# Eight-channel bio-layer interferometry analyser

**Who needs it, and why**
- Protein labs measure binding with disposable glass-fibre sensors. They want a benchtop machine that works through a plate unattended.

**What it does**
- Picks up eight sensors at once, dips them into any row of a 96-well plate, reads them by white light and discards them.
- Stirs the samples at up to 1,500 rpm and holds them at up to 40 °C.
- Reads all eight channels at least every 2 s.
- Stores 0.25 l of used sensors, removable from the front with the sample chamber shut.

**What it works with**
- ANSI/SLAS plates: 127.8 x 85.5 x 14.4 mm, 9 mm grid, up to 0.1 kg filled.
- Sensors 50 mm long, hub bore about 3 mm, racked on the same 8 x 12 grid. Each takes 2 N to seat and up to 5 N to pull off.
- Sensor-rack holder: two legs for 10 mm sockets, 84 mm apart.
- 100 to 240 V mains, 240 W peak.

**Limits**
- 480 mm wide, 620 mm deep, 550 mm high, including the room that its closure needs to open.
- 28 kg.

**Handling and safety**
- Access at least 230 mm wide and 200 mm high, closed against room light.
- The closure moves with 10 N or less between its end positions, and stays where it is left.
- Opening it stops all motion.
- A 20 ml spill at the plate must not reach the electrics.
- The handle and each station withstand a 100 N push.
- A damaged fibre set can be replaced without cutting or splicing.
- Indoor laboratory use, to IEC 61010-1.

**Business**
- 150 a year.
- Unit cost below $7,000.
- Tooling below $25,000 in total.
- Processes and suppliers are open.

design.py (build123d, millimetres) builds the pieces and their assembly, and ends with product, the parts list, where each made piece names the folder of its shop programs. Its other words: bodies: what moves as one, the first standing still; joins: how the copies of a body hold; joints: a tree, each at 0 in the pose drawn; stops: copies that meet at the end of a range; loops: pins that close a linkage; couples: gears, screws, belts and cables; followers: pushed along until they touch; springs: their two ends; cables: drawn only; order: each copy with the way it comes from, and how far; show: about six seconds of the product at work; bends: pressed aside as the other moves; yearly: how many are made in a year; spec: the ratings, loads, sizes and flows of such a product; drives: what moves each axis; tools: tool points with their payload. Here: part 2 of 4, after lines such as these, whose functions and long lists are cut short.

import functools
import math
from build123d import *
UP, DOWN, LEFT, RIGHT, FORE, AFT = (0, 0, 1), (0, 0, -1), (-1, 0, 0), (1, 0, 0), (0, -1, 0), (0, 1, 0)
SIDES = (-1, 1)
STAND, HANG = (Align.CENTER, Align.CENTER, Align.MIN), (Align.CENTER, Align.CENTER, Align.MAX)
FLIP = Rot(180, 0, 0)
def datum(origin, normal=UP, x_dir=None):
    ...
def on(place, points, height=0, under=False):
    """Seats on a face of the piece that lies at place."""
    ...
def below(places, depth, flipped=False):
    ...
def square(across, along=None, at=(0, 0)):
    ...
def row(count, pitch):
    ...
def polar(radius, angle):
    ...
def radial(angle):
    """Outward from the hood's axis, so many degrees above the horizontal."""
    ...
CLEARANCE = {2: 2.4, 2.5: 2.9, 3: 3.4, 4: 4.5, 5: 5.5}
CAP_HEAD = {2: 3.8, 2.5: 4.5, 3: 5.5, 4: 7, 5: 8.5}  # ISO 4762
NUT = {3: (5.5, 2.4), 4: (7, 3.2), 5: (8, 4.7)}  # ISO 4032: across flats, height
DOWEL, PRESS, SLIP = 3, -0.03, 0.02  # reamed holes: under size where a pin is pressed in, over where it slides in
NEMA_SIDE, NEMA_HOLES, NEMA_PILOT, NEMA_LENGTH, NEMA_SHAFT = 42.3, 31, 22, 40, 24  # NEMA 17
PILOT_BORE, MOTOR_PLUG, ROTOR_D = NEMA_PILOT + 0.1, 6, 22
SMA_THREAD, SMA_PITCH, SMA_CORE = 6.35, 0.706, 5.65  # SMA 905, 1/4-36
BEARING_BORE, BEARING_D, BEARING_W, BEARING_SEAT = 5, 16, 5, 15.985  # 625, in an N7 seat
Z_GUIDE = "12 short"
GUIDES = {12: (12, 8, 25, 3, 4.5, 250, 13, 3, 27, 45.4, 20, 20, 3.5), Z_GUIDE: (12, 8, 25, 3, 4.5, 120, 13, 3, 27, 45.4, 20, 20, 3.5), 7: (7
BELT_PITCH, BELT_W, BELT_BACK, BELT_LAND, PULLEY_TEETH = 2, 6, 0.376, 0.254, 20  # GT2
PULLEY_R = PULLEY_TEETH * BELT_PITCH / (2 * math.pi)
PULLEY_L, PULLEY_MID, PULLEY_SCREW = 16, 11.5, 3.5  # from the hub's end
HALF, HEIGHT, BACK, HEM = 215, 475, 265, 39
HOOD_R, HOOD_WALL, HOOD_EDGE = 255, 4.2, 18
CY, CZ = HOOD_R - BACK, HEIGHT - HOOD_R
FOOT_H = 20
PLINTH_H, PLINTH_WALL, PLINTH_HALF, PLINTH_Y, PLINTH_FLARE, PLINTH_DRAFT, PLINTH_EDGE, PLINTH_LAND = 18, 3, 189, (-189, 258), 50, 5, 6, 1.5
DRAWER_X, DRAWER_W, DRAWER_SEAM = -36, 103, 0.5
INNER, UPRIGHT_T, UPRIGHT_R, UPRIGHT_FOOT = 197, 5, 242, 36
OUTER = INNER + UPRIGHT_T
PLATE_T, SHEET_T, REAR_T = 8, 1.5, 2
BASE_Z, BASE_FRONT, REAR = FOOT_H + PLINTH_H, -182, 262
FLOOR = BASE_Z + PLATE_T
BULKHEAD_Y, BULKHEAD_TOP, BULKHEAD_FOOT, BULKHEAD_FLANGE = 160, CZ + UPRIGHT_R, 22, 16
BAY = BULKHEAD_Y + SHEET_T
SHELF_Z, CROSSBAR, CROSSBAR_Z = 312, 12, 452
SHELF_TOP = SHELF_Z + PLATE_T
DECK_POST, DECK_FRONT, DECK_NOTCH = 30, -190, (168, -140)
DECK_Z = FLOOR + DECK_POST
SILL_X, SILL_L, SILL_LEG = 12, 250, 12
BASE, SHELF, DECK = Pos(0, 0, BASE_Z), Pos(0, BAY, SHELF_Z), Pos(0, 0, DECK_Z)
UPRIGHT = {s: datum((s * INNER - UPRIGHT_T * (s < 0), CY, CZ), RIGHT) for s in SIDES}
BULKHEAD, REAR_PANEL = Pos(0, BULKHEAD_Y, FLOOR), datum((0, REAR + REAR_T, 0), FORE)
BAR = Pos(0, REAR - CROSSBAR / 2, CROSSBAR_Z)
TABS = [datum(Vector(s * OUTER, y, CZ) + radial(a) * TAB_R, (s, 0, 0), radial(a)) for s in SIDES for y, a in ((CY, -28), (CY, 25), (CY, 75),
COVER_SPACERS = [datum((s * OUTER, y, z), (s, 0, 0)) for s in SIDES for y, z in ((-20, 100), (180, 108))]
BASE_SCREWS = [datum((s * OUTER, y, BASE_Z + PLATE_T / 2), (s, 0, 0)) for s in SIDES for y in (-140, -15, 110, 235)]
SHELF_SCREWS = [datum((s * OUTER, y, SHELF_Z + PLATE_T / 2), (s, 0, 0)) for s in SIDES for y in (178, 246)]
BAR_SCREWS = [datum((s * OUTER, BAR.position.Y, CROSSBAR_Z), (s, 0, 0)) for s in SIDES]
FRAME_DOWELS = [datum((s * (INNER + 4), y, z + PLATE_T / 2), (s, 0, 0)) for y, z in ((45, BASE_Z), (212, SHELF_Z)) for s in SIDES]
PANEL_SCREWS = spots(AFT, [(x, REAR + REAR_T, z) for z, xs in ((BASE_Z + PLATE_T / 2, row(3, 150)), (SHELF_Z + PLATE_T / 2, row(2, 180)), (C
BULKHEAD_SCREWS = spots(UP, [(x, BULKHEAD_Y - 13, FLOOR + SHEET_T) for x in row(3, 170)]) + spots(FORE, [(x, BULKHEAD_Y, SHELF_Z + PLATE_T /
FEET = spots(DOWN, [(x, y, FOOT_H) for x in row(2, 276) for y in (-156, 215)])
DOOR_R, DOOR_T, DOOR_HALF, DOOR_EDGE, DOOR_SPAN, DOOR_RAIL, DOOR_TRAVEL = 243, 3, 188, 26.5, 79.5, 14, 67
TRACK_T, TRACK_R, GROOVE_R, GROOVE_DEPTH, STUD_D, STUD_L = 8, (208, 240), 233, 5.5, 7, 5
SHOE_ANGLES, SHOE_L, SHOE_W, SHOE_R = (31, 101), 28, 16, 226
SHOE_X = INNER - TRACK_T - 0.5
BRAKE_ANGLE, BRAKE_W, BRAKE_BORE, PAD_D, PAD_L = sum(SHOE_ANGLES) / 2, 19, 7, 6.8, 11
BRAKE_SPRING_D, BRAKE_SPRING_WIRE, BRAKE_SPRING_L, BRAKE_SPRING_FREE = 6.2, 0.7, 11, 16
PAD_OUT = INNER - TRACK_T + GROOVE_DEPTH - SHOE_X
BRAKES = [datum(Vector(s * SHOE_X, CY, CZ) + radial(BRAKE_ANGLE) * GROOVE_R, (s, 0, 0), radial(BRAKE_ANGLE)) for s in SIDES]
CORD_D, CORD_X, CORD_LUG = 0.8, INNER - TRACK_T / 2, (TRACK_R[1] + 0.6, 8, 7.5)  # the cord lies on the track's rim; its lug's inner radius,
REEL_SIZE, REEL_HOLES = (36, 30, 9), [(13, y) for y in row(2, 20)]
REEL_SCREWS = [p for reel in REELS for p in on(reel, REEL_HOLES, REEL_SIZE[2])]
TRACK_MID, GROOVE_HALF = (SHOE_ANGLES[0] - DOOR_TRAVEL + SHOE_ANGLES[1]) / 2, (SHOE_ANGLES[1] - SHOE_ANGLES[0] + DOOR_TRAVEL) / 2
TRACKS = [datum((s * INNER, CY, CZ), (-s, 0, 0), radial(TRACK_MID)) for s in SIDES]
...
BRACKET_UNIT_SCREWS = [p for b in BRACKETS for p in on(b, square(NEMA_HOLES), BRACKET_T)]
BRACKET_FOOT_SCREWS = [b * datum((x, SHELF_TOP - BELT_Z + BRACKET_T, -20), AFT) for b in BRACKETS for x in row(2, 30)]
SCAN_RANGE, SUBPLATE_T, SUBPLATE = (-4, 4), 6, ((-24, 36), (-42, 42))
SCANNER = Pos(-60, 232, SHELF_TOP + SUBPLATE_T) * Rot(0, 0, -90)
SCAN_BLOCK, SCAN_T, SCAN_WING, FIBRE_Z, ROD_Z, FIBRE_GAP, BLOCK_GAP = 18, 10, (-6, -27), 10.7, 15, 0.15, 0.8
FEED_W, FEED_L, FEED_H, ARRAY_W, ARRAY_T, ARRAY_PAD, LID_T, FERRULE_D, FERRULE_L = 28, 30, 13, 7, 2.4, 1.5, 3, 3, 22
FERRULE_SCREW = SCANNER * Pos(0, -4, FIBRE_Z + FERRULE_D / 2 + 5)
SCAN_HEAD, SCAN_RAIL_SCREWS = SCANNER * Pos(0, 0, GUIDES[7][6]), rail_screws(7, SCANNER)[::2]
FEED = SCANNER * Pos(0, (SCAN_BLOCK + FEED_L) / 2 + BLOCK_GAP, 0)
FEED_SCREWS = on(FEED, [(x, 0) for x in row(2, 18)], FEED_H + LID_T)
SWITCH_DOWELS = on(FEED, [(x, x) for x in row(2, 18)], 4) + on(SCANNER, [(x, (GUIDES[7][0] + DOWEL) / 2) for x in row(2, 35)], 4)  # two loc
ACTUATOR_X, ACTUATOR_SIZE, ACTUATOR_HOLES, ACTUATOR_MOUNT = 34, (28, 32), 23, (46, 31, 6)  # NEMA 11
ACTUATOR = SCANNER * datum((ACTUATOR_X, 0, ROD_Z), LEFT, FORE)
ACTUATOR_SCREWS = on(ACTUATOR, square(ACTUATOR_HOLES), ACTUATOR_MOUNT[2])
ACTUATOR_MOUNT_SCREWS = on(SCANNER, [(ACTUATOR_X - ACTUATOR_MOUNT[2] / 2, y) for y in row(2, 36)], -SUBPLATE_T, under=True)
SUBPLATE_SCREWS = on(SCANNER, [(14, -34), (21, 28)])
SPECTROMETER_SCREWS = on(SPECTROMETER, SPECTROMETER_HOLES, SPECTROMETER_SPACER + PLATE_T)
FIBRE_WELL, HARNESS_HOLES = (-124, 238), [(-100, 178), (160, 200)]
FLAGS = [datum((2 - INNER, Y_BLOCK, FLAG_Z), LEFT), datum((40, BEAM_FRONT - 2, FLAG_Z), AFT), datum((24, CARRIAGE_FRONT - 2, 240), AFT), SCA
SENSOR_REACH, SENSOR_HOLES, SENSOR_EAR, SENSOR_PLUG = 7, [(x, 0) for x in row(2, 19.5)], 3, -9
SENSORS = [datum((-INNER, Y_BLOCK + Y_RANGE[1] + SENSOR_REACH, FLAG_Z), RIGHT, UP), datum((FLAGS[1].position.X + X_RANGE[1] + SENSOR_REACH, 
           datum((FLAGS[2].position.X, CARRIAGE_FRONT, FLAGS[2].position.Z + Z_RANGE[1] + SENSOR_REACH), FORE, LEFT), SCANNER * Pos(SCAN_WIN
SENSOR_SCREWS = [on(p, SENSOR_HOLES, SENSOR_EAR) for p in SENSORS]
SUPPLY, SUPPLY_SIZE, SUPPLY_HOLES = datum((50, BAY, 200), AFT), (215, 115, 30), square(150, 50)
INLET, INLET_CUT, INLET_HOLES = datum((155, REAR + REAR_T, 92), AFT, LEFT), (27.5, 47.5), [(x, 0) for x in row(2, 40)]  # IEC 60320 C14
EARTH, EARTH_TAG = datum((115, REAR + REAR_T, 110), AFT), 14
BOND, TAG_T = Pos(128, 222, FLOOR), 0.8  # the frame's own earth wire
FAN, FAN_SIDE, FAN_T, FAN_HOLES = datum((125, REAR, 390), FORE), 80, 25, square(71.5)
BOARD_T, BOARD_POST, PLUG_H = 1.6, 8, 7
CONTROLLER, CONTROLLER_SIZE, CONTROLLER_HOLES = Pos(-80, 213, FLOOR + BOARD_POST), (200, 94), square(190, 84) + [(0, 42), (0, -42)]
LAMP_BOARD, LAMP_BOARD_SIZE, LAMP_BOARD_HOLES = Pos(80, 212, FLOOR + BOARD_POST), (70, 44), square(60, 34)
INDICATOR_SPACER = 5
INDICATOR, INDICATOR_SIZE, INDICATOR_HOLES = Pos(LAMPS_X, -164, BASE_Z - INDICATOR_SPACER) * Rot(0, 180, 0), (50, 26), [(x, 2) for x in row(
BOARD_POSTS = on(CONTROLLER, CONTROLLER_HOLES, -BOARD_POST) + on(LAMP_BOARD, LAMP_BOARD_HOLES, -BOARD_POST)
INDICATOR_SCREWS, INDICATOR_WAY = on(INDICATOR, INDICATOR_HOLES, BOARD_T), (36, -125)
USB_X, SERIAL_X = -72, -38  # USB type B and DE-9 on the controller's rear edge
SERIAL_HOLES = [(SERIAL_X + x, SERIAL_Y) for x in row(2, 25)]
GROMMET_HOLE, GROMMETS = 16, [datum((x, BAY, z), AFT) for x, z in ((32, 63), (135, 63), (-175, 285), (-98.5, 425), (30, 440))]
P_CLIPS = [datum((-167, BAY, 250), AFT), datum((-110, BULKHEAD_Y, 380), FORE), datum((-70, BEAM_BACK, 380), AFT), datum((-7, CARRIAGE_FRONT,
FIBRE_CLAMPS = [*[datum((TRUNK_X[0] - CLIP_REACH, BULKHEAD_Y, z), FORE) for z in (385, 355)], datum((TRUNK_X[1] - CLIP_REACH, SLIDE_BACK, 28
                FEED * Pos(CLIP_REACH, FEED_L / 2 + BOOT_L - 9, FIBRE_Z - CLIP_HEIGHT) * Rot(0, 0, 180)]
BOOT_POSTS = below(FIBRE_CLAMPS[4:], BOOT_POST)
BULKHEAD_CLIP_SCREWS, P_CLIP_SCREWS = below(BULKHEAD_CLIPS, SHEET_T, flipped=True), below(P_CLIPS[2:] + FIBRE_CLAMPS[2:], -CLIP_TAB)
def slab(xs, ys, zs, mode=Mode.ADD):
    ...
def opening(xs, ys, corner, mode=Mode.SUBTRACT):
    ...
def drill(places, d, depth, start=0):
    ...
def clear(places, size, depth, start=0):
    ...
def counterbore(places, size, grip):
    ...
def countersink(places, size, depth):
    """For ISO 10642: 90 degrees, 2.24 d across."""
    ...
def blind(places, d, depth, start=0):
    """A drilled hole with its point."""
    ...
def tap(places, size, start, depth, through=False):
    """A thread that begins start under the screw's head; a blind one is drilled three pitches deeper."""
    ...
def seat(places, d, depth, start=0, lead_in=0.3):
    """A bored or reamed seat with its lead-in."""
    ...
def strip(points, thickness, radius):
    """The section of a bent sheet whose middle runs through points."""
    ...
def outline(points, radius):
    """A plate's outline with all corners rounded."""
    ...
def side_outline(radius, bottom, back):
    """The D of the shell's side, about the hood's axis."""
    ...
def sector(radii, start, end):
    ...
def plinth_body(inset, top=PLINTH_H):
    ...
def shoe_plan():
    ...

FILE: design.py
def make_door_shoe():
    with BuildPart() as shoe:
        extrude(shoe_plan(), amount=SHOE_W, dir=DOWN)
        Cylinder(STUD_D / 2, STUD_L, align=STAND)
        chamfer(shoe.edges().group_by(Axis.Z)[-1], 0.3)
        blind([Pos(0, 0, STUD_L)], DETENT_D, 2)  # the plunger's ball drops in here
        with Locations(SHOES[2].inverse()):
            tap(SHOE_SCREWS[4:6], 3, DOOR_T - 0.1, 10)
    return shoe.part


def make_brake_block():
    """Its sprung pad rubs on the floor of the track's groove; the reel's cord ends in its lug, with a crimped stop."""
    radius, width, reach = CORD_LUG
    with BuildPart() as block:
        extrude(shoe_plan(), amount=BRAKE_W, dir=DOWN)
        with BuildSketch():
            add(shoe_plan())
            with Locations((radius - GROOVE_R, 0)):
                Rectangle(SHOE_W, width, align=(Align.MIN, Align.CENTER), mode=Mode.INTERSECT)
        extrude(amount=reach)
        drill([Pos()], BRAKE_BORE, PAD_L - PAD_OUT + BRAKE_SPRING_L)
        drill([datum((DOOR_R - GROOVE_R, 0, CORD_X - SHOE_X), RIGHT)], 1.5, DOOR_R - radius + 0.2, -0.1)
        with Locations(BRAKES[1].inverse()):
            tap(BRAKE_SCREWS[2:], 3, DOOR_T - 0.1, 10)
    return block.part


PAD_PROFILE = [(PAD_D, 0), (PAD_D, PAD_L - 0.5), (PAD_D - 1, PAD_L)]  # diameter, height


def make_brake_pad():
    return turned(PAD_PROFILE)


def make_brake_spring():
    return sleeve(BRAKE_SPRING_D - 2 * BRAKE_SPRING_WIRE, BRAKE_SPRING_D, BRAKE_SPRING_L)


def make_door_track():
    with BuildPart() as track:
        with BuildSketch() as plan:
            add(sector(TRACK_R, -GROOVE_HALF - 4, GROOVE_HALF + 4))
            fillet(plan.vertices(), 4)
        extrude(amount=TRACK_T)
        with BuildSketch(Plane.XY.offset(TRACK_T)):
            with BuildLine(mode=Mode.PRIVATE) as way:
                CenterArc((0, 0), GROOVE_R, -BUFFER_ANGLE, 2 * BUFFER_ANGLE)
            SlotArc(way.edge(), STUD_D + GROOVE_PLAY)
        extrude(amount=-GROOVE_DEPTH, mode=Mode.SUBTRACT)
        for a in (-GROOVE_HALF, GROOVE_HALF):  # both ends alike, so that one track serves left and right
            clear([Pos(*polar(GROOVE_R, a), TRACK_T)], 4, TRACK_T)
            tap(on(Rot(0, 0, a), [(SWITCH_R, y) for y in SWITCH_HOLES], TRACK_T), 2, 0, TRACK_T, through=True)
        with Locations(TRACKS[1].inverse()):
            tap(TRACK_SCREWS[5:], 3, UPRIGHT_T, TRACK_T, through=True)
    return track.part


def make_sill():
    with BuildPart() as sill:
        slab((-SILL_L / 2, SILL_L / 2), (0, SILL_LEG), (0, SILL_LEG))
        slab((-SILL_L / 2, SILL_L / 2), (SHEET_T, SILL_LEG), (SHEET_T, SILL_LEG), Mode.SUBTRACT)
    return sill.part


def make_rear_panel():
    board_x, board_top = CONTROLLER.position.X, CONTROLLER.position.Z + BOARD_T
    fan = (FAN.position.X, FAN.position.Z)
    with BuildPart() as panel:
        with BuildSketch() as plan:
            Polygon((-OUTER - 3, UPRIGHT_FOOT - 1), (OUTER + 3, UPRIGHT_FOOT - 1), (OUTER + 3, HEIGHT - HOOD_WALL - 1), (-OUTER - 3, HEIGHT - HOOD_WALL - 1), align=None)
            fillet(plan.vertices().group_by(Axis.Y)[-1], HOOD_EDGE - HOOD_WALL)
            for x in row(9, 8):  # fan grille
                with Locations((fan[0] + x, fan[1])):
                    SlotOverall(2 * math.sqrt(38 ** 2 - (abs(x) + 1) ** 2), 5, rotation=90, mode=Mode.SUBTRACT)
            with Locations((-40, 150)):  # air inlet
                with GridLocations(10, 50, 20, 2):
                    SlotOverall(40, 5, rotation=90, mode=Mode.SUBTRACT)
            with Locations((INLET.position.X, INLET.position.Z)):
                RectangleRounded(*INLET_CUT, 2, mode=Mode.SUBTRACT)
            opening((board_x + USB_X - 7.5, board_x + USB_X + 7.5), (board_top - 1, board_top + 13), 1)
            opening((board_x + SERIAL_X - 16.5, board_x + SERIAL_X + 16.5), (board_top - 1, board_top + 14), 1)
        extrude(amount=REAR_T)
        with Locations(REAR_PANEL.inverse()):
            clear(PANEL_SCREWS + [EARTH] + on(FAN, FAN_HOLES), 4, REAR_T)
            clear(on(INLET, INLET_HOLES), 3, REAR_T)
    return panel.part


# ---- Frame
def make_base_plate():
    x, y, chute = SHAKER.position.X, SHAKER.position.Y, CHUTE_W / 2 + CHUTE_WALL + 2.5
    with BuildPart() as base:
        with BuildSketch() as plan:
            opening((-INNER, INNER), (BASE_FRONT, REAR), 2, Mode.ADD)
            add(outline([(x - 22, y - 60), (x + 22, y - 60), (x + 22, y + 20), (x + 42, y + 20), (x + 42, y + 72), (x + 22, y + 72), (x + 22, y + SHAKER_Y[1]), (x - 22, y + SHAKER_Y[1]),
                         (x - 22, y + 72), (x - 42, y + 72), (x - 42, y + 20), (x - 22, y + 20)], 7), mode=Mode.SUBTRACT)  # the shaker's belt, motor screws and encoder are reached from below
            opening((-176, -104), (-105, 80), 12)
            opening((DRAWER_X - chute, DRAWER_X + chute), (CHUTE_Y[0] - 3, CHUTE_Y[1] - DECK_POST + 4), 5.5)
        extrude(amount=PLATE_T)
        with Locations(BASE.inverse()):
            tap(BASE_SCREWS, 4, UPRIGHT_T, 12)
            tap(PANEL_SCREWS[:3], 4, REAR_T, 11)
            blind(FRAME_DOWELS[:2], DOWEL + PRESS, 9, 4)
            tap(ALL_DECK_POSTS + RACK_POSTS + MOUNTS + [BOND], 4, 0, PLATE_T, through=True)
            tap(BULKHEAD_SCREWS[:3], 4, SHEET_T, PLATE_T, through=True)
            tap(FEET, 5, PLINTH_H, PLATE_T, through=True)
            tap(BOARD_POSTS + below(RUNNER_SCREWS, RUNNER_H) + below(CHUTE_SCREWS, 2 * CHUTE_WALL), 3, 0, PLATE_T, through=True)
            tap([DRAWER_PLUNGER], 4, BASE_Z - DRAWER_PLUNGER.position.Z, PLATE_T, through=True)
            tap(INDICATOR_SCREWS, 3, BOARD_T + INDICATOR_SPACER, PLATE_T, through=True)
            drill([Pos(*INDICATOR_WAY, FLOOR)], 10, PLATE_T)
    return base.part


def upright(side):
    mine = lambda places: [p for p in places if p.position.X * side > 0]
    with BuildPart() as plate:
        with BuildSketch():
            add(side_outline(UPRIGHT_R, UPRIGHT_FOOT, REAR))
            with Locations((-CY, -CZ)):  # service windows to the rear bay
                opening((172, 244), (125, 295), 10)
                opening((172, 244), (338, 396), 10)
                if side < 0:
                    with Locations((Y_IDLER_Y, BELT_Z)):
                        SlotCenterToCenter(IDLER_SLOT, CLEARANCE[5], mode=Mode.SUBTRACT)
        extrude(amount=UPRIGHT_T)
        with Locations(UPRIGHT[side].inverse()):
            countersink(mine(BASE_SCREWS + SHELF_SCREWS + BAR_SCREWS), 4, UPRIGHT_T)
            countersink(mine(TRACK_SCREWS), 3, UPRIGHT_T)
            seat(below(mine(FRAME_DOWELS), 4, flipped=True), DOWEL + SLIP, UPRIGHT_T, lead_in=0.6)
            tap(mine(TABS + COVER_SPACERS + Y_BUMPERS + below(Y_RAIL_SCREWS, 3.5) + below(SENSOR_SCREWS[0], SENSOR_EAR) + below(REEL_SCREWS, REEL_SIZE[2])), 3, 0, UPRIGHT_T, through=True)
            tap(mine(PLUNGERS), 4, INNER - PLUNGERS[1].position.X, UPRIGHT_T, through=True)
    return plate.part


def make_left_upright():
    return upright(-1)


def make_right_upright():
    return upright(1)


def make_optics_shelf():
    with BuildPart() as shelf:
        with BuildSketch():
            opening((-INNER, INNER), (0, REAR - BAY), 2, Mode.ADD)
            with Locations((FIBRE_WELL[0] - 4, FIBRE_WELL[1] - BAY)):
                SlotOverall(40, 20, mode=Mode.SUBTRACT)
            with Locations(*[(x, y - BAY) for x, y in HARNESS_HOLES]):
                SlotOverall(36, 20, mode=Mode.SUBTRACT)
            opening((100, 176), (66, 88), 8)  # the warm air of supply and drivers rises through these to the fan
            opening((8, 84), (8, 48), 8)
        extrude(amount=PLATE_T)
        with Locations(SHELF.inverse()):
            tap(SHELF_SCREWS, 4, UPRIGHT_T, 12)
            tap(PANEL_SCREWS[3:5], 4, REAR_T, 11)
            tap(BULKHEAD_SCREWS[3:], 4, SHEET_T, 8)
            blind(FRAME_DOWELS[2:], DOWEL + PRESS, 9, 4)
            tap(BRACKET_FOOT_SCREWS, 4, BRACKET_T, PLATE_T, through=True)
            tap(SUBPLATE_SCREWS, 4, SUBPLATE_T, PLATE_T, through=True)
            tap(BOOT_POSTS, 4, 0, PLATE_T, through=True)
            clear(SPECTROMETER_SCREWS, 3, PLATE_T)
    return shelf.part


def make_crossbar():
    with BuildPart() as bar:
        Box(2 * INNER, CROSSBAR, CROSSBAR)
        with Locations(BAR.inverse()):
            tap(BAR_SCREWS, 4, UPRIGHT_T, 12)
            tap(PANEL_SCREWS[5:], 4, REAR_T, CROSSBAR, through=True)
    return bar.part


def make_bulkhead():
    mid, top = SHEET_T / 2, BULKHEAD_TOP - FLOOR
    with BuildPart() as wall:
        with BuildSketch(Plane.YZ):
            add(strip([(-BULKHEAD_FOOT, mid), (mid, mid), (mid, top - mid), (BULKHEAD_FLANGE, top - mid)], SHEET_T, SHEET_T))
        extrude(amount=INNER - 0.5, both=True)
        slab((-INNER, -INNER + 12), (0, SHEET_T), (BELT_Z - FLOOR - 11, BELT_Z - FLOOR + 11), Mode.SUBTRACT)  # the Y belt passes here
        with Locations(BULKHEAD.inverse()):
            clear(BULKHEAD_SCREWS + BULKHEAD_CLIP_SCREWS + on(SUPPLY, SUPPLY_HOLES), 4, SHEET_T)
            drill(GROMMETS, GROMMET_HOLE, SHEET_T)
    return wall.part


def make_deck():
    """Its front turns down and ends in the lip that the door shuts on."""
    mid, out = SHEET_T / 2, radial(LIP_ANGLE)
    tip = Vector(0, CY, CZ - DECK_Z) + out * LIP_R + radial(LIP_ANGLE - 90) * mid
    knee = tip + out * ((DECK_FRONT + mid - tip.Y) / out.Y)
    with BuildPart() as deck:
        with BuildSketch(Plane.YZ):
            add(strip([(tip.Y, tip.Z), (knee.Y, knee.Z), (knee.Y, mid), (BULKHEAD_Y - 2, mid)], SHEET_T, SHEET_T))
        extrude(amount=INNER - 1, both=True)
        for s in SIDES:  # room for the door's tracks and shoes
            slab((s * DECK_NOTCH[0], s * INNER), (-BACK, DECK_NOTCH[1]), (-DECK_POST, SHEET_T), Mode.SUBTRACT)
        with BuildSketch():
            with Locations((DRAWER_X, STRIP_Y)):
                RectangleRounded(CHUTE_W - 2, CHUTE_MOUTH, 4)
            with Locations((GUARD.position.X, STATION_Y)):
                for room in (WELL, DOME):
                    opening(*room, 6.5, Mode.ADD)
        extrude(amount=SHEET_T, mode=Mode.SUBTRACT)
        with Locations(DECK.inverse()):
            clear(ALL_DECK_POSTS, 4, SHEET_T, -DECK_POST - SHEET_T)
            drill(RACK_POSTS, 10, SHEET_T, -DECK_POST - SHEET_T)
    return deck.part


# ---- Gantry
def bridge_end(side):
    mine = lambda places: [p for p in places if p.position.X * side > 0]
    with BuildPart() as end:
        with BuildSketch():
            opening((BEAM_BACK - Y_BLOCK, 17), (FLAG_Z - RAIL_Z - 6 if side < 0 else BEAM_Z[0] - RAIL_Z, SEAT_Z - RAIL_Z), 1, Mode.ADD)
        extrude(amount=PLATE_T)
        with Locations(ENDS[side].inverse()):
            counterbore(mine(END_SCREWS), 3, 5)
            tap(mine(BEAM_SCREWS), 4, PLATE_T, 9)
            if side < 0:
                tap(CLAMP_SCREWS[:2], 3, TAB_THICK + CLAMP_T, 6.5)
                drill(FLAGS[:1], DOWEL + PRESS, 20)
    return end.part


def make_left_bridge_end():
    return bridge_end(-1)


def make_right_bridge_end():
    return bridge_end(1)


def make_bridge_beam():
    low, high = (z - RAIL_Z for z in BEAM_Z)
    lug, lug_low = SENSORS[1].position.X, FLAG_Z - RAIL_Z - 15
    with BuildPart() as beam:
        with BuildSketch():
            add(outline([(-BEAM_HALF, low), (lug - 12, low), (lug - 12, lug_low), (lug + 12, lug_low), (lug + 12, low), (BEAM_HALF, low), (BEAM_HALF, high), (-BEAM_HALF, high)], 5.5))
            with Locations((X_IDLER_X, BELT_Z - RAIL_Z)):
                SlotCenterToCenter(IDLER_SLOT, CLEARANCE[5], mode=Mode.SUBTRACT)
            opening((-45, 105), (20, 42), 8)
        extrude(amount=PLATE_T)
        with Locations(BEAM.inverse()):
            seat([X_MOTOR * Pos(0, 0, PLATE_T)], PILOT_BORE, PLATE_T)
            clear(X_MOTOR_SCREWS, 3, PLATE_T)
            clear(BEAM_SCREWS, 4, PLATE_T)
            tap(X_BUMPERS + below(X_RAIL_SCREWS, 3.5) + below(SENSOR_SCREWS[1], SENSOR_EAR), 3, 0, PLATE_T, through=True)
            tap(P_CLIPS[2:3], 4, 0, PLATE_T, through=True)
    return beam.part


def make_carriage_plate():
    corners = [(-36, CARRIAGE_FOOT), (-2, CARRIAGE_FOOT), (-2, 270), (48, 270), (48, SEAT_Z), (-26, SEAT_Z), (-26, 304), (-74, 304), (-74, 280), (-36, 280)]
    with BuildPart() as plate:
        with BuildSketch():
            add(outline([(x - X_BLOCK, z - RAIL_Z) for x, z in corners], 5.5))
        extrude(amount=PLATE_T)
        with BuildSketch(Plane(CARRIAGE.inverse() * Z_RAIL)):
            SlotCenterToCenter(GUIDES[Z_GUIDE][5], GUIDES[Z_GUIDE][0] + SLIP)
        extrude(amount=RAIL_GROOVE, mode=Mode.SUBTRACT)
        with Locations(CARRIAGE.inverse()):
            counterbore(X_CARRIAGE_SCREWS, 3, 5)
            clear(Z_BRACKET_SCREWS, 4, PLATE_T)
            tap(Z_BUMPERS + below(Z_RAIL_SCREWS, 3.5) + below(SENSOR_SCREWS[2], SENSOR_EAR), 3, 0, PLATE_T, through=True)
            tap(P_CLIPS[3:], 4, 0, PLATE_T, through=True)
            tap(CLAMP_SCREWS[2:], 3, TAB_THICK + CLAMP_T, 6.5)
            drill(FLAGS[1:2] + CARRIAGE_DOWELS, DOWEL + PRESS, 20)
    return plate.part


def make_z_motor_bracket():
    with BuildPart() as bracket:
        with BuildSketch():
            opening((-22, 22), (-22, CARRIAGE_FRONT - Z_SCREW_Y), 2, Mode.ADD)
        extrude(amount=PLATE_T)
        with Locations(Z_BRACKET.inverse()):
            seat([Z_MOTOR * FLIP], PILOT_BORE, PLATE_T)
            clear(Z_MOTOR_SCREWS, 3, PLATE_T)
            tap(Z_BRACKET_SCREWS, 4, PLATE_T, 9)
    return bracket.part


def make_nut_bracket():
    with BuildPart() as bracket:
        with BuildSketch():
            opening((-NUT_BRACKET_W / 2, NUT_BRACKET_W / 2), (SLIDE_FRONT - Z_SCREW_Y - 25, SLIDE_FRONT - Z_SCREW_Y), 1, Mode.ADD)
        extrude(amount=NUT_BRACKET_H)
        with Locations(NUT_BRACKET.inverse()):
            seat([LEAD_NUT], 10.4, NUT_BRACKET_H)
            tap(LEAD_NUT_SCREWS, 3, 3.5, NUT_BRACKET_H, through=True)
            clear(NUT_BRACKET_SCREWS, 3, 25)
    return bracket.part


def make_angle_bracket():
    """Stands on the shelf; one carries the Y motor, one the lamp housing."""
    mid, foot = BRACKET_T / 2, SHELF_TOP - BELT_Z + BRACKET_T / 2
    with BuildPart() as bracket:
        with BuildSketch(Plane.YZ):
            add(strip([(BRACKET_W / 2, mid), (foot, mid), (foot, -BRACKET_FOOT)], BRACKET_T, 4))
        extrude(amount=BRACKET_W / 2, both=True)
        drill([Pos(0, 0, BRACKET_T)], NEMA_PILOT + 0.3, BRACKET_T)
        with Locations(Y_MOTOR.inverse()):
            clear(BRACKET_UNIT_SCREWS[:4], 3, BRACKET_T)
            clear(BRACKET_FOOT_SCREWS[:2], 4, BRACKET_T)
    return bracket.part


def clamp_plate(thickness):
    with BuildPart() as plate:
        with BuildSketch():
            opening((-CLAMP_L / 2, CLAMP_L / 2), (-5, BELT_OFFSET + BELT_W / 2 + 1), 1, Mode.ADD)
        extrude(amount=thickness)
        clear(on(Pos(), [(x, 0) for x in CLAMP_HOLES], thickness), 3, thickness)
    return plate.part


def make_belt_tab():
    return clamp_plate(TAB_THICK)


def make_belt_clamp():
    """Its ribs lie between the teeth of a GT2 belt and press it onto the tab."""
    near = BELT_OFFSET - BELT_W / 2 - 0.5
    with BuildPart() as clamp:
        add(clamp_plate(CLAMP_T))
        slab((-CLAMP_L, CLAMP_L), (near, 2 * BELT_OFFSET), (0, 0.6), Mode.SUBTRACT)
        with BuildSketch():
            with Locations(*[(x, near + 5) for x in row(CLAMP_L // BELT_PITCH, BELT_PITCH)]):
                SlotOverall(11.4, 1.3, rotation=90)
        extrude(amount=1.4, mode=Mode.SUBTRACT)
    return clamp.part


# ---- Head
def make_slide_plate():
    (x0, x1), (step_x, step_z) = SLIDE_X, SLIDE_STEP
    with BuildPart() as plate:
        with BuildSketch():
            add(outline([(x0, 0), (x1, 0), (x1, SLIDE_H), (step_x, SLIDE_H), (step_x, step_z), (x0, step_z)], 5.5))
        extrude(amount=SLIDE_T)
        with Locations((Z_RAIL_X - HEAD_X, 0, 0)):
            Box(GUIDES[Z_GUIDE][8] + SLIP, 2 * SLIDE_H, SLIDE_GROOVE, align=STAND, mode=Mode.SUBTRACT)
        with Locations(SLIDE.inverse()):
            clear(Z_CARRIAGE_SCREWS, 3, SLIDE_T - SLIDE_GROOVE)
            tap(HEAD_SCREWS, 4, 25, SLIDE_T, through=True)
            tap(HEAD_COVER_POSTS + below(NUT_BRACKET_SCREWS, 25), 3, 0, SLIDE_T, through=True)
            tap(FIBRE_CLAMPS[2:4], 4, 0, SLIDE_T, through=True)
            drill(HEAD_DOWELS + FLAGS[2:3], DOWEL + PRESS, 16)
    return plate.part

def make_head_block():
    width, front, floor = FIBRE_POCKET
    with BuildPart() as block:
        with BuildSketch(Plane.XZ.offset(-BLOCK_BACK)):
            opening((-BLOCK_W / 2, BLOCK_W / 2), (0, BLOCK_H), 3, Mode.ADD)
        extrude(amount=BLOCK_BACK - BLOCK_FRONT)
        with BuildSketch(Plane.XZ.offset(-BLOCK_BACK)):  # the fibres rise in here
            opening((-width / 2 - 1, width / 2 + 1), (floor, 2 * BLOCK_H), 3.2, Mode.ADD)
        extrude(amount=BLOCK_BACK - front, mode=Mode.SUBTRACT)
        seat(on(Pos(), PIN_ROW, under=True), PIN_D, floor + 2)
        with Locations(HEAD.inverse()):
            counterbore(HEAD_SCREWS, 4, 25)
            tap(PIN_PLATE_SCREWS, 3, BAR_T + HOUSING_H, 9)
            blind(PIN_DOWELS, DOWEL + PRESS, 9, BAR_T + HOUSING_H)
            blind(below(HEAD_DOWELS, 5, flipped=True), DOWEL + SLIP, 7)
    return block.part


def pin_bar(height, hole):
    with BuildPart() as bar:
        with BuildSketch():
            RectangleRounded(BAR_L, BAR_W, 3)
        extrude(amount=height)
        drill(on(Pos(), PIN_ROW, height), hole, height)
    return bar.part


def make_spring_housing():
    with BuildPart() as housing:
        add(pin_bar(HOUSING_H, 6))
        drill(on(Pos(), PIN_ROW, under=True), 7, PIN_COLLAR_H + PIN_TRAVEL)  # the pins' collars stop here
        with Locations(HOUSING.inverse()):
            clear(PIN_PLATE_SCREWS, 3, HOUSING_H, BAR_T)
            drill(PIN_DOWELS, DOWEL + 0.1, HOUSING_H, BAR_T)
    return housing.part


def make_pin_plate():
    with BuildPart() as plate:
        add(pin_bar(BAR_T, PIN_D))
        with Locations(PIN_PLATE.inverse()):
            countersink(PIN_PLATE_SCREWS, 3, BAR_T)
            drill(PIN_DOWELS, DOWEL + SLIP, BAR_T)
    return plate.part


PIN_FIT, PIN_SEAT = PIN_D - 0.04, PIN_OUT + BAR_T
PIN_NOSE = [(2.8, 0), (PIN_TIP, 7), (PIN_TIP, PIN_OUT - 1), (PIN_FIT, PIN_OUT - 0.6), (PIN_FIT, PIN_SEAT), (PIN_COLLAR, PIN_SEAT), (PIN_COLLAR, PIN_SEAT + PIN_COLLAR_H)]  # diameter, height
PIN_STEM = [(PIN_FIT, PIN_SEAT + PIN_COLLAR_H), (PIN_FIT, PIN_L - 0.3), (PIN_FIT - 0.6, PIN_L)]


def turned(profile, bore=0):
    with BuildPart() as part:
        with BuildSketch(Plane.XZ):
            Polygon((bore / 2, profile[0][1]), *[(d / 2, z) for d, z in profile], (bore / 2, profile[-1][1]), align=None)
        revolve(axis=Axis.Z)
    return part.part


def make_pickup_pin():
    """A sensor's hub holds on the taper. The bore, reamed in the same chucking, centres the harness's polished ferrule within 0.02; its nut holds it flush with the tip."""
    with BuildPart() as pin:
        add(turned(PIN_NOSE + PIN_STEM, PIN_BORE))
        blind([Pos(0, 0, PIN_L)], *PIN_WAY)
    return pin.part


def make_pin_spring():
    with BuildPart() as spring:
        Cylinder(SPRING_D / 2, SPRING_L, align=STAND)
        Hole(SPRING_D / 2 - SPRING_WIRE)
    return spring.part


def make_head_cover():
    mid, half, (low, high) = HEAD_COVER_T / 2, (HEAD_COVER_W - HEAD_COVER_T) / 2, HEAD_COVER_Z
    with BuildPart() as cover:
        with BuildSketch(Plane.XY.offset(low)):
            add(strip([(-half, HEAD_COVER_POST), (-half, mid), (half, mid), (half, HEAD_COVER_POST)], HEAD_COVER_T, 1.5))
        extrude(amount=high - low)
        with BuildSketch(Plane.XZ):
            opening((-BLOCK_W / 2 - 0.5, BLOCK_W / 2 + 0.5), (0, BLOCK_H + 0.5), 3, Mode.ADD)
        extrude(amount=-HEAD_COVER_T, mode=Mode.SUBTRACT)
        with Locations(HEAD_COVER.inverse()):
            clear(HEAD_COVER_POSTS, 3, HEAD_COVER_T, -HEAD_COVER_POST - HEAD_COVER_T)
    return cover.part


# ---- Stations
def make_rack_stage():
    """The tip rack's holder, with the soak plate under the tips, stands in its two sockets and between its two pins."""
    x, y, (dx, dy) = RACK_W / 2, RACK_L / 2, RACK_CHAMFER
    with BuildPart() as stage:
        with BuildSketch():
            add(outline([(dx - x, -y), (x - dx, -y), (x, dy - y), (x, y), (-x, y), (-x, dy - y)], 4))
        extrude(amount=RACK_T)
        with BuildSketch(Plane.XY.offset(RACK_T)):
            add(outline([(dx + 4 - x, 6 - y), (x - dx - 4, 6 - y), (x - 4, dy + 4 - y), (x - 4, 0), (x - 10, 20), (x - 10, y + 20), (10 - x, y + 20), (10 - x, 20), (4 - x, 0), (4 - x, dy + 4 - y)], 6.5))
        extrude(amount=-RACK_RIM, mode=Mode.SUBTRACT)
        drill(on(Pos(), RACK_SOCKETS, RACK_T), RACK_SOCKET_D, RACK_T)
        with Locations(RACK.inverse()):
            countersink(below(RACK_POSTS, RACK_RIM - RACK_T - RACK_POST), 4, RACK_T - RACK_RIM)
            drill(RACK_PINS, 5 + PRESS, 20)
    return stage.part


def make_comb():
    """The pins enter its slots and rise: the hubs stay under it and drop into the waste tray."""
    mid, top = COMB_T / 2, COMB_H - COMB_T / 2
    with BuildPart() as comb:
        with BuildSketch(Plane.YZ):
            add(strip([(-COMB_REACH, top), (mid, top), (mid, mid), (22, mid)], COMB_T, COMB_T))
        extrude(amount=COMB_W / 2, both=True)
        with BuildSketch(Plane.XY.offset(COMB_H)):
            with Locations(*[(x, -COMB_REACH) for x, _ in PIN_ROW]):
                SlotCenterToCenter(2 * (STRIP_Y + 1 - COMB_Y + COMB_REACH), COMB_SLOT, rotation=90)
        extrude(amount=-COMB_T, mode=Mode.SUBTRACT)
        with Locations(COMB.inverse()):
            clear(COMB_SCREWS, 4, COMB_T)
    return comb.part


def waste_body(inset):
    with BuildPart() as body:
        with BuildSketch(Plane.XY.offset(inset)):
            RectangleRounded(WASTE_W - 2 * inset, WASTE_L - 2 * inset, 10 - inset)
        extrude(amount=-WASTE_H, taper=WASTE_DRAFT)
        fillet(body.edges().group_by(Axis.Z)[0], 5 - inset)
    return body.part


def make_waste_tray():
    """The drawer's bin, 0.3 l: its rim slides in the runners, and its tongue carries the front."""
    with BuildPart() as tray:
        add(waste_body(0))
        slab((-WASTE_W / 2 - WASTE_RIM, WASTE_W / 2 + WASTE_RIM), (-WASTE_L / 2 - WASTE_TONGUE, WASTE_L / 2 + WASTE_RIM), (0, WASTE_WALL))
        add(waste_body(WASTE_WALL), mode=Mode.SUBTRACT)
        with Locations(WASTE.inverse()):
            clear(DRAWER_SCREWS, 3, WASTE_WALL, DRAWER_GRIP)
    return tray.part


def make_drawer_front():
    """Flush with the plinth; shut, it stands against the runners' ends, and a ball plunger keeps it there."""
    half, top = DRAWER_W / 2, DRAWER_TOP - FOOT_H
    with BuildPart() as front:
        add(plinth_body(0))
        slab((-half, half), (-BACK, DRAWER_BACK), (0, top), Mode.INTERSECT)
        slab((-half, half), (DRAWER_LIP, DRAWER_BACK), (0, top - DRAWER_GRIP), Mode.SUBTRACT)
        chamfer(front.edges().filter_by(Axis.X).group_by(Axis.Y)[-1].sort_by(Axis.Z)[-1], 1, 3)
        with Locations(DRAWER.inverse()):
            countersink(DRAWER_SCREWS, 3, DRAWER_GRIP)
            drill(below([DRAWER_PLUNGER], 0, flipped=True), DETENT_D, 2)
    return front.part


def make_drawer_runner():
    ledge, (beside, above) = WASTE_Z - BASE_Z, RUNNER_PLAY
    with BuildPart() as runner:
        slab((0, RUNNER_W), (-RUNNER_L / 2, RUNNER_L / 2), (-RUNNER_H, 0))
        slab((0, WASTE_W / 2 + WASTE_RIM + beside - RUNNER_IN), (-RUNNER_L, RUNNER_L), (ledge, ledge + WASTE_WALL + above), Mode.SUBTRACT)
        with Locations(RUNNERS[0].inverse()):
            clear(RUNNER_SCREWS[:3], 3, RUNNER_H)
    return runner.part


def make_waste_chute():
    """Between deck and drawer, under the comb."""
    front, back = CHUTE_Y
    with BuildPart() as chute:
        for wall, mode in ((CHUTE_WALL, Mode.ADD), (0, Mode.SUBTRACT)):
            rear = back + wall * math.sqrt(2)
            with BuildSketch(Plane.YZ):
                Polygon((front - wall, -PLATE_T), (rear - DECK_POST - PLATE_T, -PLATE_T), (rear, DECK_POST), (front - wall, DECK_POST), align=None)
            extrude(amount=CHUTE_W / 2 + wall, both=True, mode=mode)
        for s in SIDES:
            slab((s * CHUTE_W / 2, s * (CHUTE_W / 2 + CHUTE_WALL + CHUTE_EAR + 4)), (-CHUTE_EAR, CHUTE_EAR), (0, 2 * CHUTE_WALL))
        with Locations(CHUTE.inverse()):
            clear(CHUTE_SCREWS, 3, 2 * CHUTE_WALL)
    return chute.part


def make_spill_guard():
    """Sealed to the deck: a moat of 24 ml under the stage's drip line, a collar that rises inside its skirt, and a cap over the motor."""
    wider = lambda room, by: [(low - by, high + by) for low, high in room]
    tray = ((-GUARD_W / 2, GUARD_W / 2), GUARD_Y)
    with BuildPart() as guard:
        with BuildSketch():
            opening(*tray, 8, Mode.ADD)
        extrude(amount=GUARD_RIM)
        with BuildSketch(Plane.XY.offset(GUARD_FLOOR)):
            opening(*wider(tray, -GUARD_WALL), 8 - GUARD_WALL, Mode.ADD)
        extrude(amount=GUARD_RIM, mode=Mode.SUBTRACT)
        for room, height, roof in ((WELL, WELL_H, 0), (DOME, DOME_H, GUARD_WALL)):
            with BuildSketch():
                opening(*wider(room, GUARD_WALL), 8, Mode.ADD)
            extrude(amount=height + roof)
            with BuildSketch():
                opening(*room, 8 - GUARD_WALL, Mode.ADD)
            extrude(amount=height, mode=Mode.SUBTRACT)
        slab((23, 39.5), (DOME[1][0] - 2 * GUARD_WALL, DOME[1][0] + 4), (13, 22), Mode.SUBTRACT)  # the heater's leads rise to this window, so drops run away from it
    return guard.part


def make_shaker_base():
    with BuildPart() as base:
        with BuildSketch():
            opening((-SHAKER_W / 2, SHAKER_W / 2), SHAKER_Y, 6, Mode.ADD)
            with Locations((0, SHAKER_MOTOR_Y)):
                SlotCenterToCenter(MOTOR_TAKE_UP, NEMA_PILOT + 0.3, rotation=90, mode=Mode.SUBTRACT)
                with Locations(*square(NEMA_HOLES)):
                    SlotCenterToCenter(MOTOR_TAKE_UP, MOTOR_SLOT, rotation=90, mode=Mode.SUBTRACT)
        extrude(amount=SHAKER_T)
        seat(on(Pos(), SHAFTS, SHAKER_T), BEARING_SEAT, 2 * BEARING_W)
        drill(on(Pos(), SHAFTS, SHAKER_T), LIP_BORE, SHAKER_T)
        drill(on(Pos(-PHASE_R, 0, 0), SHAFTS, SHAKER_T), PHASE_D, SHAKER_T)
        with Locations(SHAKER.inverse()):
            counterbore(MOUNT_SCREWS, 4, 6.5)
            tap(ENCODER_POSTS, 3, 0, SHAKER_T, through=True)
    return base.part


SHAFT_GROOVES = (-CLIP_GROOVE_W - 0.1, CRANK_Z + BEARING_W + LIP + 0.1)
SHAFT_JOURNAL = [(BEARING_BORE - 0.6, -SHAFT_UNDER), (PULLEY_SEAT, 0.3 - SHAFT_UNDER), (PULLEY_SEAT, -2), (BEARING_BORE, -1.5), (BEARING_BORE, SHAKER_T),
                 (7.5, SHAKER_T), (7.5, SHAKER_T + 0.6), (FLANGE_D, SHAKER_T + 0.6), (FLANGE_D, FLANGE_TOP), (SHAFT_COLLAR - 0.03, FLANGE_TOP), (SHAFT_COLLAR - 0.03, COLLAR_TOP)]
SHAFT_FLATS = [(PULLEY_FLAT, PULLEY_SCREW - SHAFT_UNDER), (COLLAR_FLAT, WEIGHT_Z + WEIGHT_T / 2 + 0.2)]  # from the axis, height
SHAFT_CRANK = [(6.8, COLLAR_TOP), (6.8, CRANK_Z), (BEARING_BORE, CRANK_Z), (BEARING_BORE, SHAFT_TOP - 0.3), (BEARING_BORE - 0.6, SHAFT_TOP)]


def make_eccentric_shaft():
    with BuildPart() as shaft:
        add(turned(SHAFT_JOURNAL))
        with Locations((THROW, 0, 0)):
            add(turned(SHAFT_CRANK))
        for x, z in zip((0, THROW), SHAFT_GROOVES):
            with BuildSketch(Plane.XY.offset(z)):
                with Locations((x, 0)):
                    Circle(BEARING_BORE)
                    Circle(CLIP_GROOVE / 2, mode=Mode.SUBTRACT)
            extrude(amount=CLIP_GROOVE_W, mode=Mode.SUBTRACT)
        for x, z in SHAFT_FLATS:
            slab((x, FLANGE_D), (-FLANGE_D, FLANGE_D), (z - FLAT_W / 2, z + FLAT_W / 2), Mode.SUBTRACT)
    return shaft.part


def counterweight(radius):
    """Opposite the cranks, the three balance the platform and a filled plate, 0.5 kg on the 1 mm throw; the front one takes half."""
    with BuildPart() as weight:
        with BuildSketch() as plan:
            with BuildLine():
                ThreePointArc((0, radius), (-radius, 0), (0, -radius))
                Polyline((0, -radius), (WEIGHT_HUB, -4), (WEIGHT_HUB, 4), (0, radius))
            make_face()
            fillet(plan.vertices(), 2)
        extrude(amount=WEIGHT_T)
        seat([Pos(0, 0, WEIGHT_T)], SHAFT_COLLAR, WEIGHT_T)
        drill([FLIP], FLANGE_D + 0.4, FLANGE_TOP - WEIGHT_Z)
        drill([Pos(-PHASE_R, 0, WEIGHT_T)], PHASE_D, WEIGHT_T)
        tap([datum((WEIGHT_HUB, 0, WEIGHT_T / 2), RIGHT)], 3, 0, 6, through=True)
    return weight.part


def make_front_counterweight():
    return counterweight(WEIGHT_R[0])


def make_rear_counterweight():
    return counterweight(WEIGHT_R[1])


def bored_platform():
    with BuildPart() as platform:
        with BuildSketch():
            RectangleRounded(PLATFORM_W, PLATFORM_L, 8)
            opening((-22, 22), (-26, 26), 8)
        extrude(amount=PLATFORM_T)
        seat(on(Pos(), SHAFTS[:1], under=True), BEARING_SEAT, BEARING_W)
        seat(on(Pos(), SHAFTS[1:], under=True), FLOAT_SEAT, BEARING_W)
        drill(on(Pos(), SHAFTS, PLATFORM_T), LIP_BORE, PLATFORM_T)
        with Locations(PLATFORM.inverse()):
            tap(STAGE_SCREWS, 3, STAGE_T + STAGE_SPACER, PLATFORM_T, through=True)
    return platform.part


def make_platform():
    with BuildPart() as platform:
        add(bored_platform())
        drill(on(Pos(), SHAFTS[1:], (BEARING_W + RING_GROOVE[1]) / 2), *RING_GROOVE)
    return platform.part


def make_heated_stage():
    """The microplate lies on it; its skirt keeps spills off the bearings."""
    with BuildPart() as stage:
        with BuildSketch():
            RectangleRounded(STAGE_W, STAGE_L, 4)
        extrude(amount=-STAGE_H)
        with BuildSketch(Plane.XY.offset(-STAGE_T)):
            RectangleRounded(STAGE_W - 2 * SKIRT, STAGE_L - 2 * SKIRT, 6.5)
        extrude(amount=-STAGE_H, mode=Mode.SUBTRACT)
        slab((24, 38), (STAGE_L / 2 - 2 * SKIRT, STAGE_L / 2), (-STAGE_H, -STAGE_T - 3), Mode.SUBTRACT)  # the heater's leads leave here
        with Locations(STAGE.inverse()):
            countersink(STAGE_SCREWS, 3, STAGE_T)
            blind(LOCATORS, DOWEL + PRESS, LOCATOR_SHANK + 0.6)
            tap(LEAF_SCREWS[SIDE_LEAF] + LEAF_SCREWS[FRONT_LEAF], 3, LEAF_T, SKIRT, through=True)
    return stage.part


LOCATOR_PROFILE = [(DOWEL - 0.6, -LOCATOR_SHANK), (DOWEL, 0.3 - LOCATOR_SHANK), (DOWEL, 0), (LOCATOR_D, 0), (LOCATOR_D, LOCATOR_LAND), (LOCATOR_TIP, LOCATOR_H)]


def make_plate_locator():
    return turned(LOCATOR_PROFILE)


def make_insulator():
    with BuildPart() as pad:
        with BuildSketch():
            RectangleRounded(*HEATER, 3)
        extrude(amount=INSULATOR_T)
    return pad.part


def plate_clip(length):
    """Stands free 1.5 into the nest and pushes with 4 N on the plate's 2.4 high flange (ANSI/SLAS 3); the lip leads the plate in, its edge turned away."""
    knee = Vector(-LEAF_T / 2, 1.5)
    nose = knee + Vector(8.2, -1.4)
    lip = nose + Vector(polar(11, 110))
    with BuildPart() as clip:
        with BuildSketch(Plane.YZ):
            add(strip([(knee.X, LEAF_SCREW_Z - 4), knee, nose, lip, lip + Vector(polar(3, 210))], LEAF_T, 4 * LEAF_T))
        extrude(amount=length / 2, both=True)
        if length > 2 * LEAF_LEG:  # a long clip stands on two legs, and is as soft as the short one
            with BuildSketch(Plane.XZ):
                opening((LEAF_LEG - length / 2, length / 2 - LEAF_LEG), (2 * LEAF_SCREW_Z, -1.5), 3, Mode.ADD)
            extrude(amount=1, both=True, mode=Mode.SUBTRACT)
        with Locations(LEAVES[length].inverse()):
            clear(LEAF_SCREWS[length], 3, LEAF_T)
    return clip.part


def make_side_clip():
    return plate_clip(SIDE_LEAF)


def make_front_clip():
    return plate_clip(FRONT_LEAF)


# ---- Optics
LAMP_PROFILE = [(LAMP_D, -LAMP_L), (LAMP_D, 0), (NEMA_PILOT, 0), (NEMA_PILOT, LAMP_SPIGOT - 0.5), (NEMA_PILOT - 1, LAMP_SPIGOT)]


def make_lamp_housing():
    with BuildPart() as housing:
        add(turned(LAMP_PROFILE, LIGHT_HOLE))
        for z in FIN_GROOVES:
            with BuildSketch(Plane.XY.offset(z)):
                Circle(LAMP_D)
                Circle(LAMP_CORE / 2, mode=Mode.SUBTRACT)
            extrude(amount=-FIN_GAP, mode=Mode.SUBTRACT)
        rear = [Pos(0, 0, -LAMP_L) * FLIP]
        drill(rear, LAMP_BORE, LAMP_WELL)
        drill(rear, *LENS_SEAT, LAMP_WELL)
        drill([Pos(0, 0, LAMP_SPIGOT)], SMA_THREAD, PORT_DEPTH)
        blind([Pos(0, 0, LAMP_SPIGOT)], SMA_CORE, 3 * SMA_PITCH, PORT_DEPTH)
        tap(on(Pos(), square(NEMA_HOLES)), 3, 0, 6.5)
        tap(on(rear[0], SOCKET_HOLES), 3, 0, 7)
    return housing.part


def make_switch_plate():
    with BuildPart() as plate:
        with BuildSketch():
            opening(*SUBPLATE, 3, Mode.ADD)
        extrude(amount=-SUBPLATE_T)
        with Locations(SCANNER.inverse()):
            tap(SCAN_RAIL_SCREWS, 2, 2.5, SUBPLATE_T, through=True)
            tap(below(FEED_SCREWS, FEED_H + LID_T) + below(SENSOR_SCREWS[3], SENSOR_EAR), 3, 0, SUBPLATE_T, through=True)
            countersink(ACTUATOR_MOUNT_SCREWS, 3, SUBPLATE_T)
            clear(SUBPLATE_SCREWS, 4, SUBPLATE_T)
            drill(SWITCH_DOWELS, DOWEL + PRESS, 12)
    return plate.part


def make_actuator_mount():
    width, height, thickness = ACTUATOR_MOUNT
    with BuildPart() as mount:
        with BuildSketch():
            opening((-width / 2, width / 2), (-ROD_Z, height - ROD_Z), 1, Mode.ADD)
        extrude(amount=thickness)
        seat([Pos(0, 0, thickness)], PILOT_BORE, thickness)
        with Locations(ACTUATOR.inverse()):
            clear(ACTUATOR_SCREWS, 2.5, thickness)
            tap(ACTUATOR_MOUNT_SCREWS, 3, SUBPLATE_T, 8)
    return mount.part


def make_scanning_block():
    half, (x, y) = SCAN_BLOCK / 2, SCAN_WING
    with BuildPart() as block:
        with BuildSketch():
            add(outline([(-half, half), (-half, y - 4), (x + 3, y - 4), (x + 3, -half), (half, -half), (half, half)], 2.2))
        extrude(amount=SCAN_T)
        with Locations(SCAN_HEAD.inverse()):
            clear(carriage_screws(7, SCANNER, SCAN_T), 2, SCAN_T)
            drill(FLAGS[3:], DOWEL + PRESS, 20)
            tap([SCANNER * datum((half, 0, ROD_Z), RIGHT)], 3, 0, 6)
            drill([SCANNER * datum((0, half, FIBRE_Z), AFT)], FERRULE_D + SLIP, SCAN_BLOCK + 2)  # the output fibre's ferrule
            drill([FERRULE_SCREW], 2.5, 8 + FERRULE_D / 2, -3)
    return block.part


def feed_plate(height):
    with BuildPart() as plate:
        with BuildSketch():
            RectangleRounded(FEED_W, FEED_L, 1)
        extrude(amount=height)
        with Locations(FEED.inverse()):
            clear(FEED_SCREWS, 3, FEED_H + LID_T)
    return plate.part


def make_feed_block():
    with BuildPart() as block:
        add(feed_plate(FEED_H))
        with Locations((0, 0, FEED_H)):
            Box(ARRAY_W + 0.05, FEED_L, FEED_H - FIBRE_Z + ARRAY_T / 2, align=HANG, mode=Mode.SUBTRACT)  # the lid holds the glass down through a soft pad
        with Locations(FEED.inverse()):
            seat(below(SWITCH_DOWELS[:2], 4, flipped=True), DOWEL + SLIP, FEED_H)
    return block.part


def make_feed_lid():
    return feed_plate(LID_T)


# ---- Boards
def bare_board(size, holes):
    with BuildPart() as board:
        with BuildSketch():
            Rectangle(*size)
            with Locations(*holes):
                Circle(1.6, mode=Mode.SUBTRACT)
        extrude(amount=BOARD_T)
    return board.part


def make_controller_board():
    return bare_board(CONTROLLER_SIZE, CONTROLLER_HOLES + SERIAL_HOLES)


def make_lamp_board():
    return bare_board(LAMP_BOARD_SIZE, LAMP_BOARD_HOLES)


def make_indicator_board():
    return bare_board(INDICATOR_SIZE, INDICATOR_HOLES)


# ---- Bought pieces
@functools.cache
def screw(standard, d, length):
    shank = [(0.78 * d, -length), (d, 0.12 * d - length)]
    head = {"ISO4762": [(d, 0), (CAP_HEAD[d], 0), (CAP_HEAD[d], 0.9 * d), (CAP_HEAD[d] - 0.2 * d, d)],
            "ISO7380": [(d, 0), (1.9 * d, 0), (1.9 * d, 0.1 * d), (1.55 * d, 0.36 * d), (0.9 * d, 0.55 * d)],
            "ISO10642": [(d, -0.62 * d), (2.24 * d, 0)], "ISO4026": [(d, 0)]}[standard]
    with BuildPart() as part:
        add(turned(shank + head))
        with BuildSketch(Plane.XY.offset(head[-1][1])):
            RegularPolygon({"ISO4762": 0.4, "ISO4026": 0.25}.get(standard, 0.31) * d, 6, major_radius=False)
        extrude(amount=-0.4 * d, mode=Mode.SUBTRACT)
    return part.part


def hexagon(across, height, bore=0):
    with BuildPart() as part:
        with BuildSketch():
            RegularPolygon(across / 2, 6, major_radius=False)
            if bore:
                Circle(bore / 2, mode=Mode.SUBTRACT)
        extrude(amount=height)
    return part.part


def sleeve(bore, d, length):
    return turned([(d, 0), (d, length)], bore)


def dowel(d, length):
    return turned([(0.8 * d, 0), (d, 0.1 * d), (d, length - 0.1 * d), (0.8 * d, length)])


def standoff(d, length):
    with BuildPart() as post:
        add(hexagon(NUT[d][0], length))
        Cylinder(d / 2, 2 * d, align=HANG)
        drill([Pos(0, 0, length)], d, 2 * d)
    return post.part


def make_circlip():
    with BuildPart() as clip:
        with BuildSketch():
            Circle(4.5)
            Circle(CLIP_GROOVE / 2, mode=Mode.SUBTRACT)
            Polygon((0, -1.7), (1.2, -1.7), (5, -2.6), (5, 2.6), (1.2, 1.7), (0, 1.7), align=None, mode=Mode.SUBTRACT)
        extrude(amount=CLIP_T)
    return clip.part


def rail_bar(size, length, play=0):
    width, height = GUIDES[size][:2]
    w, waist = width / 2 + play, width * 0.42 + play
    half = [(w, -play), (w, height * 0.45), (waist, height * 0.58), (waist, height * 0.68), (w, height * 0.8), (w, height + play)]
    with BuildPart() as bar:
        with BuildSketch(Plane.YZ):
            Polygon(*half, *[(-y, z) for y, z in half[::-1]], align=None)
        extrude(amount=length / 2, both=True)
    return bar.part


def ball_rail(size):
    d, sink, length = GUIDES[size][3:6]
    with BuildPart() as rail:
        add(rail_bar(size, length))
        clear(rail_screws(size, Pos()), d, GUIDES[size][1])
        drill(rail_screws(size, Pos()), CAP_HEAD[d] + 0.5, sink, -sink)
    return rail.part


def ball_carriage(size):
    height, gap, width, length = GUIDES[size][6:10]
    with BuildPart() as carriage:
        slab((-0.35 * length, 0.35 * length), (-width / 2, width / 2), (gap, height))
        slab((-length / 2, length / 2), (0.3 - width / 2, width / 2 - 0.3), (gap, height - 0.4))  # end caps and wipers
        add(rail_bar(size, length, 0.1), mode=Mode.SUBTRACT)
        drill(carriage_screws(size, Pos(), 0), GUIDES[size][3], GUIDES[size][12])
    return carriage.part


def motor_case(side, length, holes, d, depth, bore, nose=0):
    """A square-flanged motor: end caps, lamination stack, pilot, and the plug on its -y side."""
    with BuildPart() as case:
        for start, end, corner in ((0, 8, 0.1), (8, length - 9, 0.15), (length - 9, length, 0.1)):
            with BuildSketch(Plane.XY.offset(-start)) as plan:
                Rectangle(side, side)
                chamfer(plan.vertices(), corner * side)
            extrude(amount=start - end)
        Cylinder(NEMA_PILOT / 2, 2, align=STAND)
        if nose:
            Cylinder(7, nose, align=STAND)
        slab((-7, 7), (-side / 2 - MOTOR_PLUG, 0), (1 - length, 8 - length))
        drill([Pos(0, 0, 20)], bore + 0.1, length + 18)
        if not nose:
            drill([Pos()], ROTOR_D + 0.4, length - 17, 8)
        drill(on(Pos(), square(holes)), d, depth)
    return case.part


def rotor(d, length, case):
    return turned([(d, 3 - case), (d, 9.05 - case), (ROTOR_D, 9.05 - case), (ROTOR_D, -8.05), (d, -8.05), (d, length - 0.3), (d - 0.6, length)])


def motor_shaft(length, case):
    with BuildPart() as shaft:
        add(rotor(BEARING_BORE, length, case))
        slab((PULLEY_FLAT, 3), (-3, 3), (length - 17, length), Mode.SUBTRACT)
    return shaft.part


def make_lead_nut():
    with BuildPart() as nut:
        add(turned([(10.2, -11.5), (10.2, 0), (22, 0), (22, 3.5)], 8.1))
        clear(on(Pos(), LEAD_NUT_HOLES, 3.5), 3, 3.4)
    return nut.part


def toothed_rim(width):
    tips = PULLEY_R - BELT_LAND
    with BuildPart() as rim:
        with BuildSketch():
            Circle(tips)
            with PolarLocations(tips - 0.1, PULLEY_TEETH):
                Circle(0.68, mode=Mode.SUBTRACT)
        extrude(amount=width / 2, both=True)
    return rim.part


def make_pulley():
    with BuildPart() as pulley:
        add(turned([(16, 0), (16, PULLEY_MID - 3.5), (9, PULLEY_MID - 3.5), (9, PULLEY_L - 1), (16, PULLEY_L - 1), (16, PULLEY_L)]))
        with Locations((0, 0, PULLEY_MID)):
            add(toothed_rim(7))
        drill([Pos(0, 0, PULLEY_L)], BEARING_BORE, PULLEY_L)
        drill([datum((8, 0, PULLEY_SCREW), RIGHT)], 3, 8)
    return pulley.part
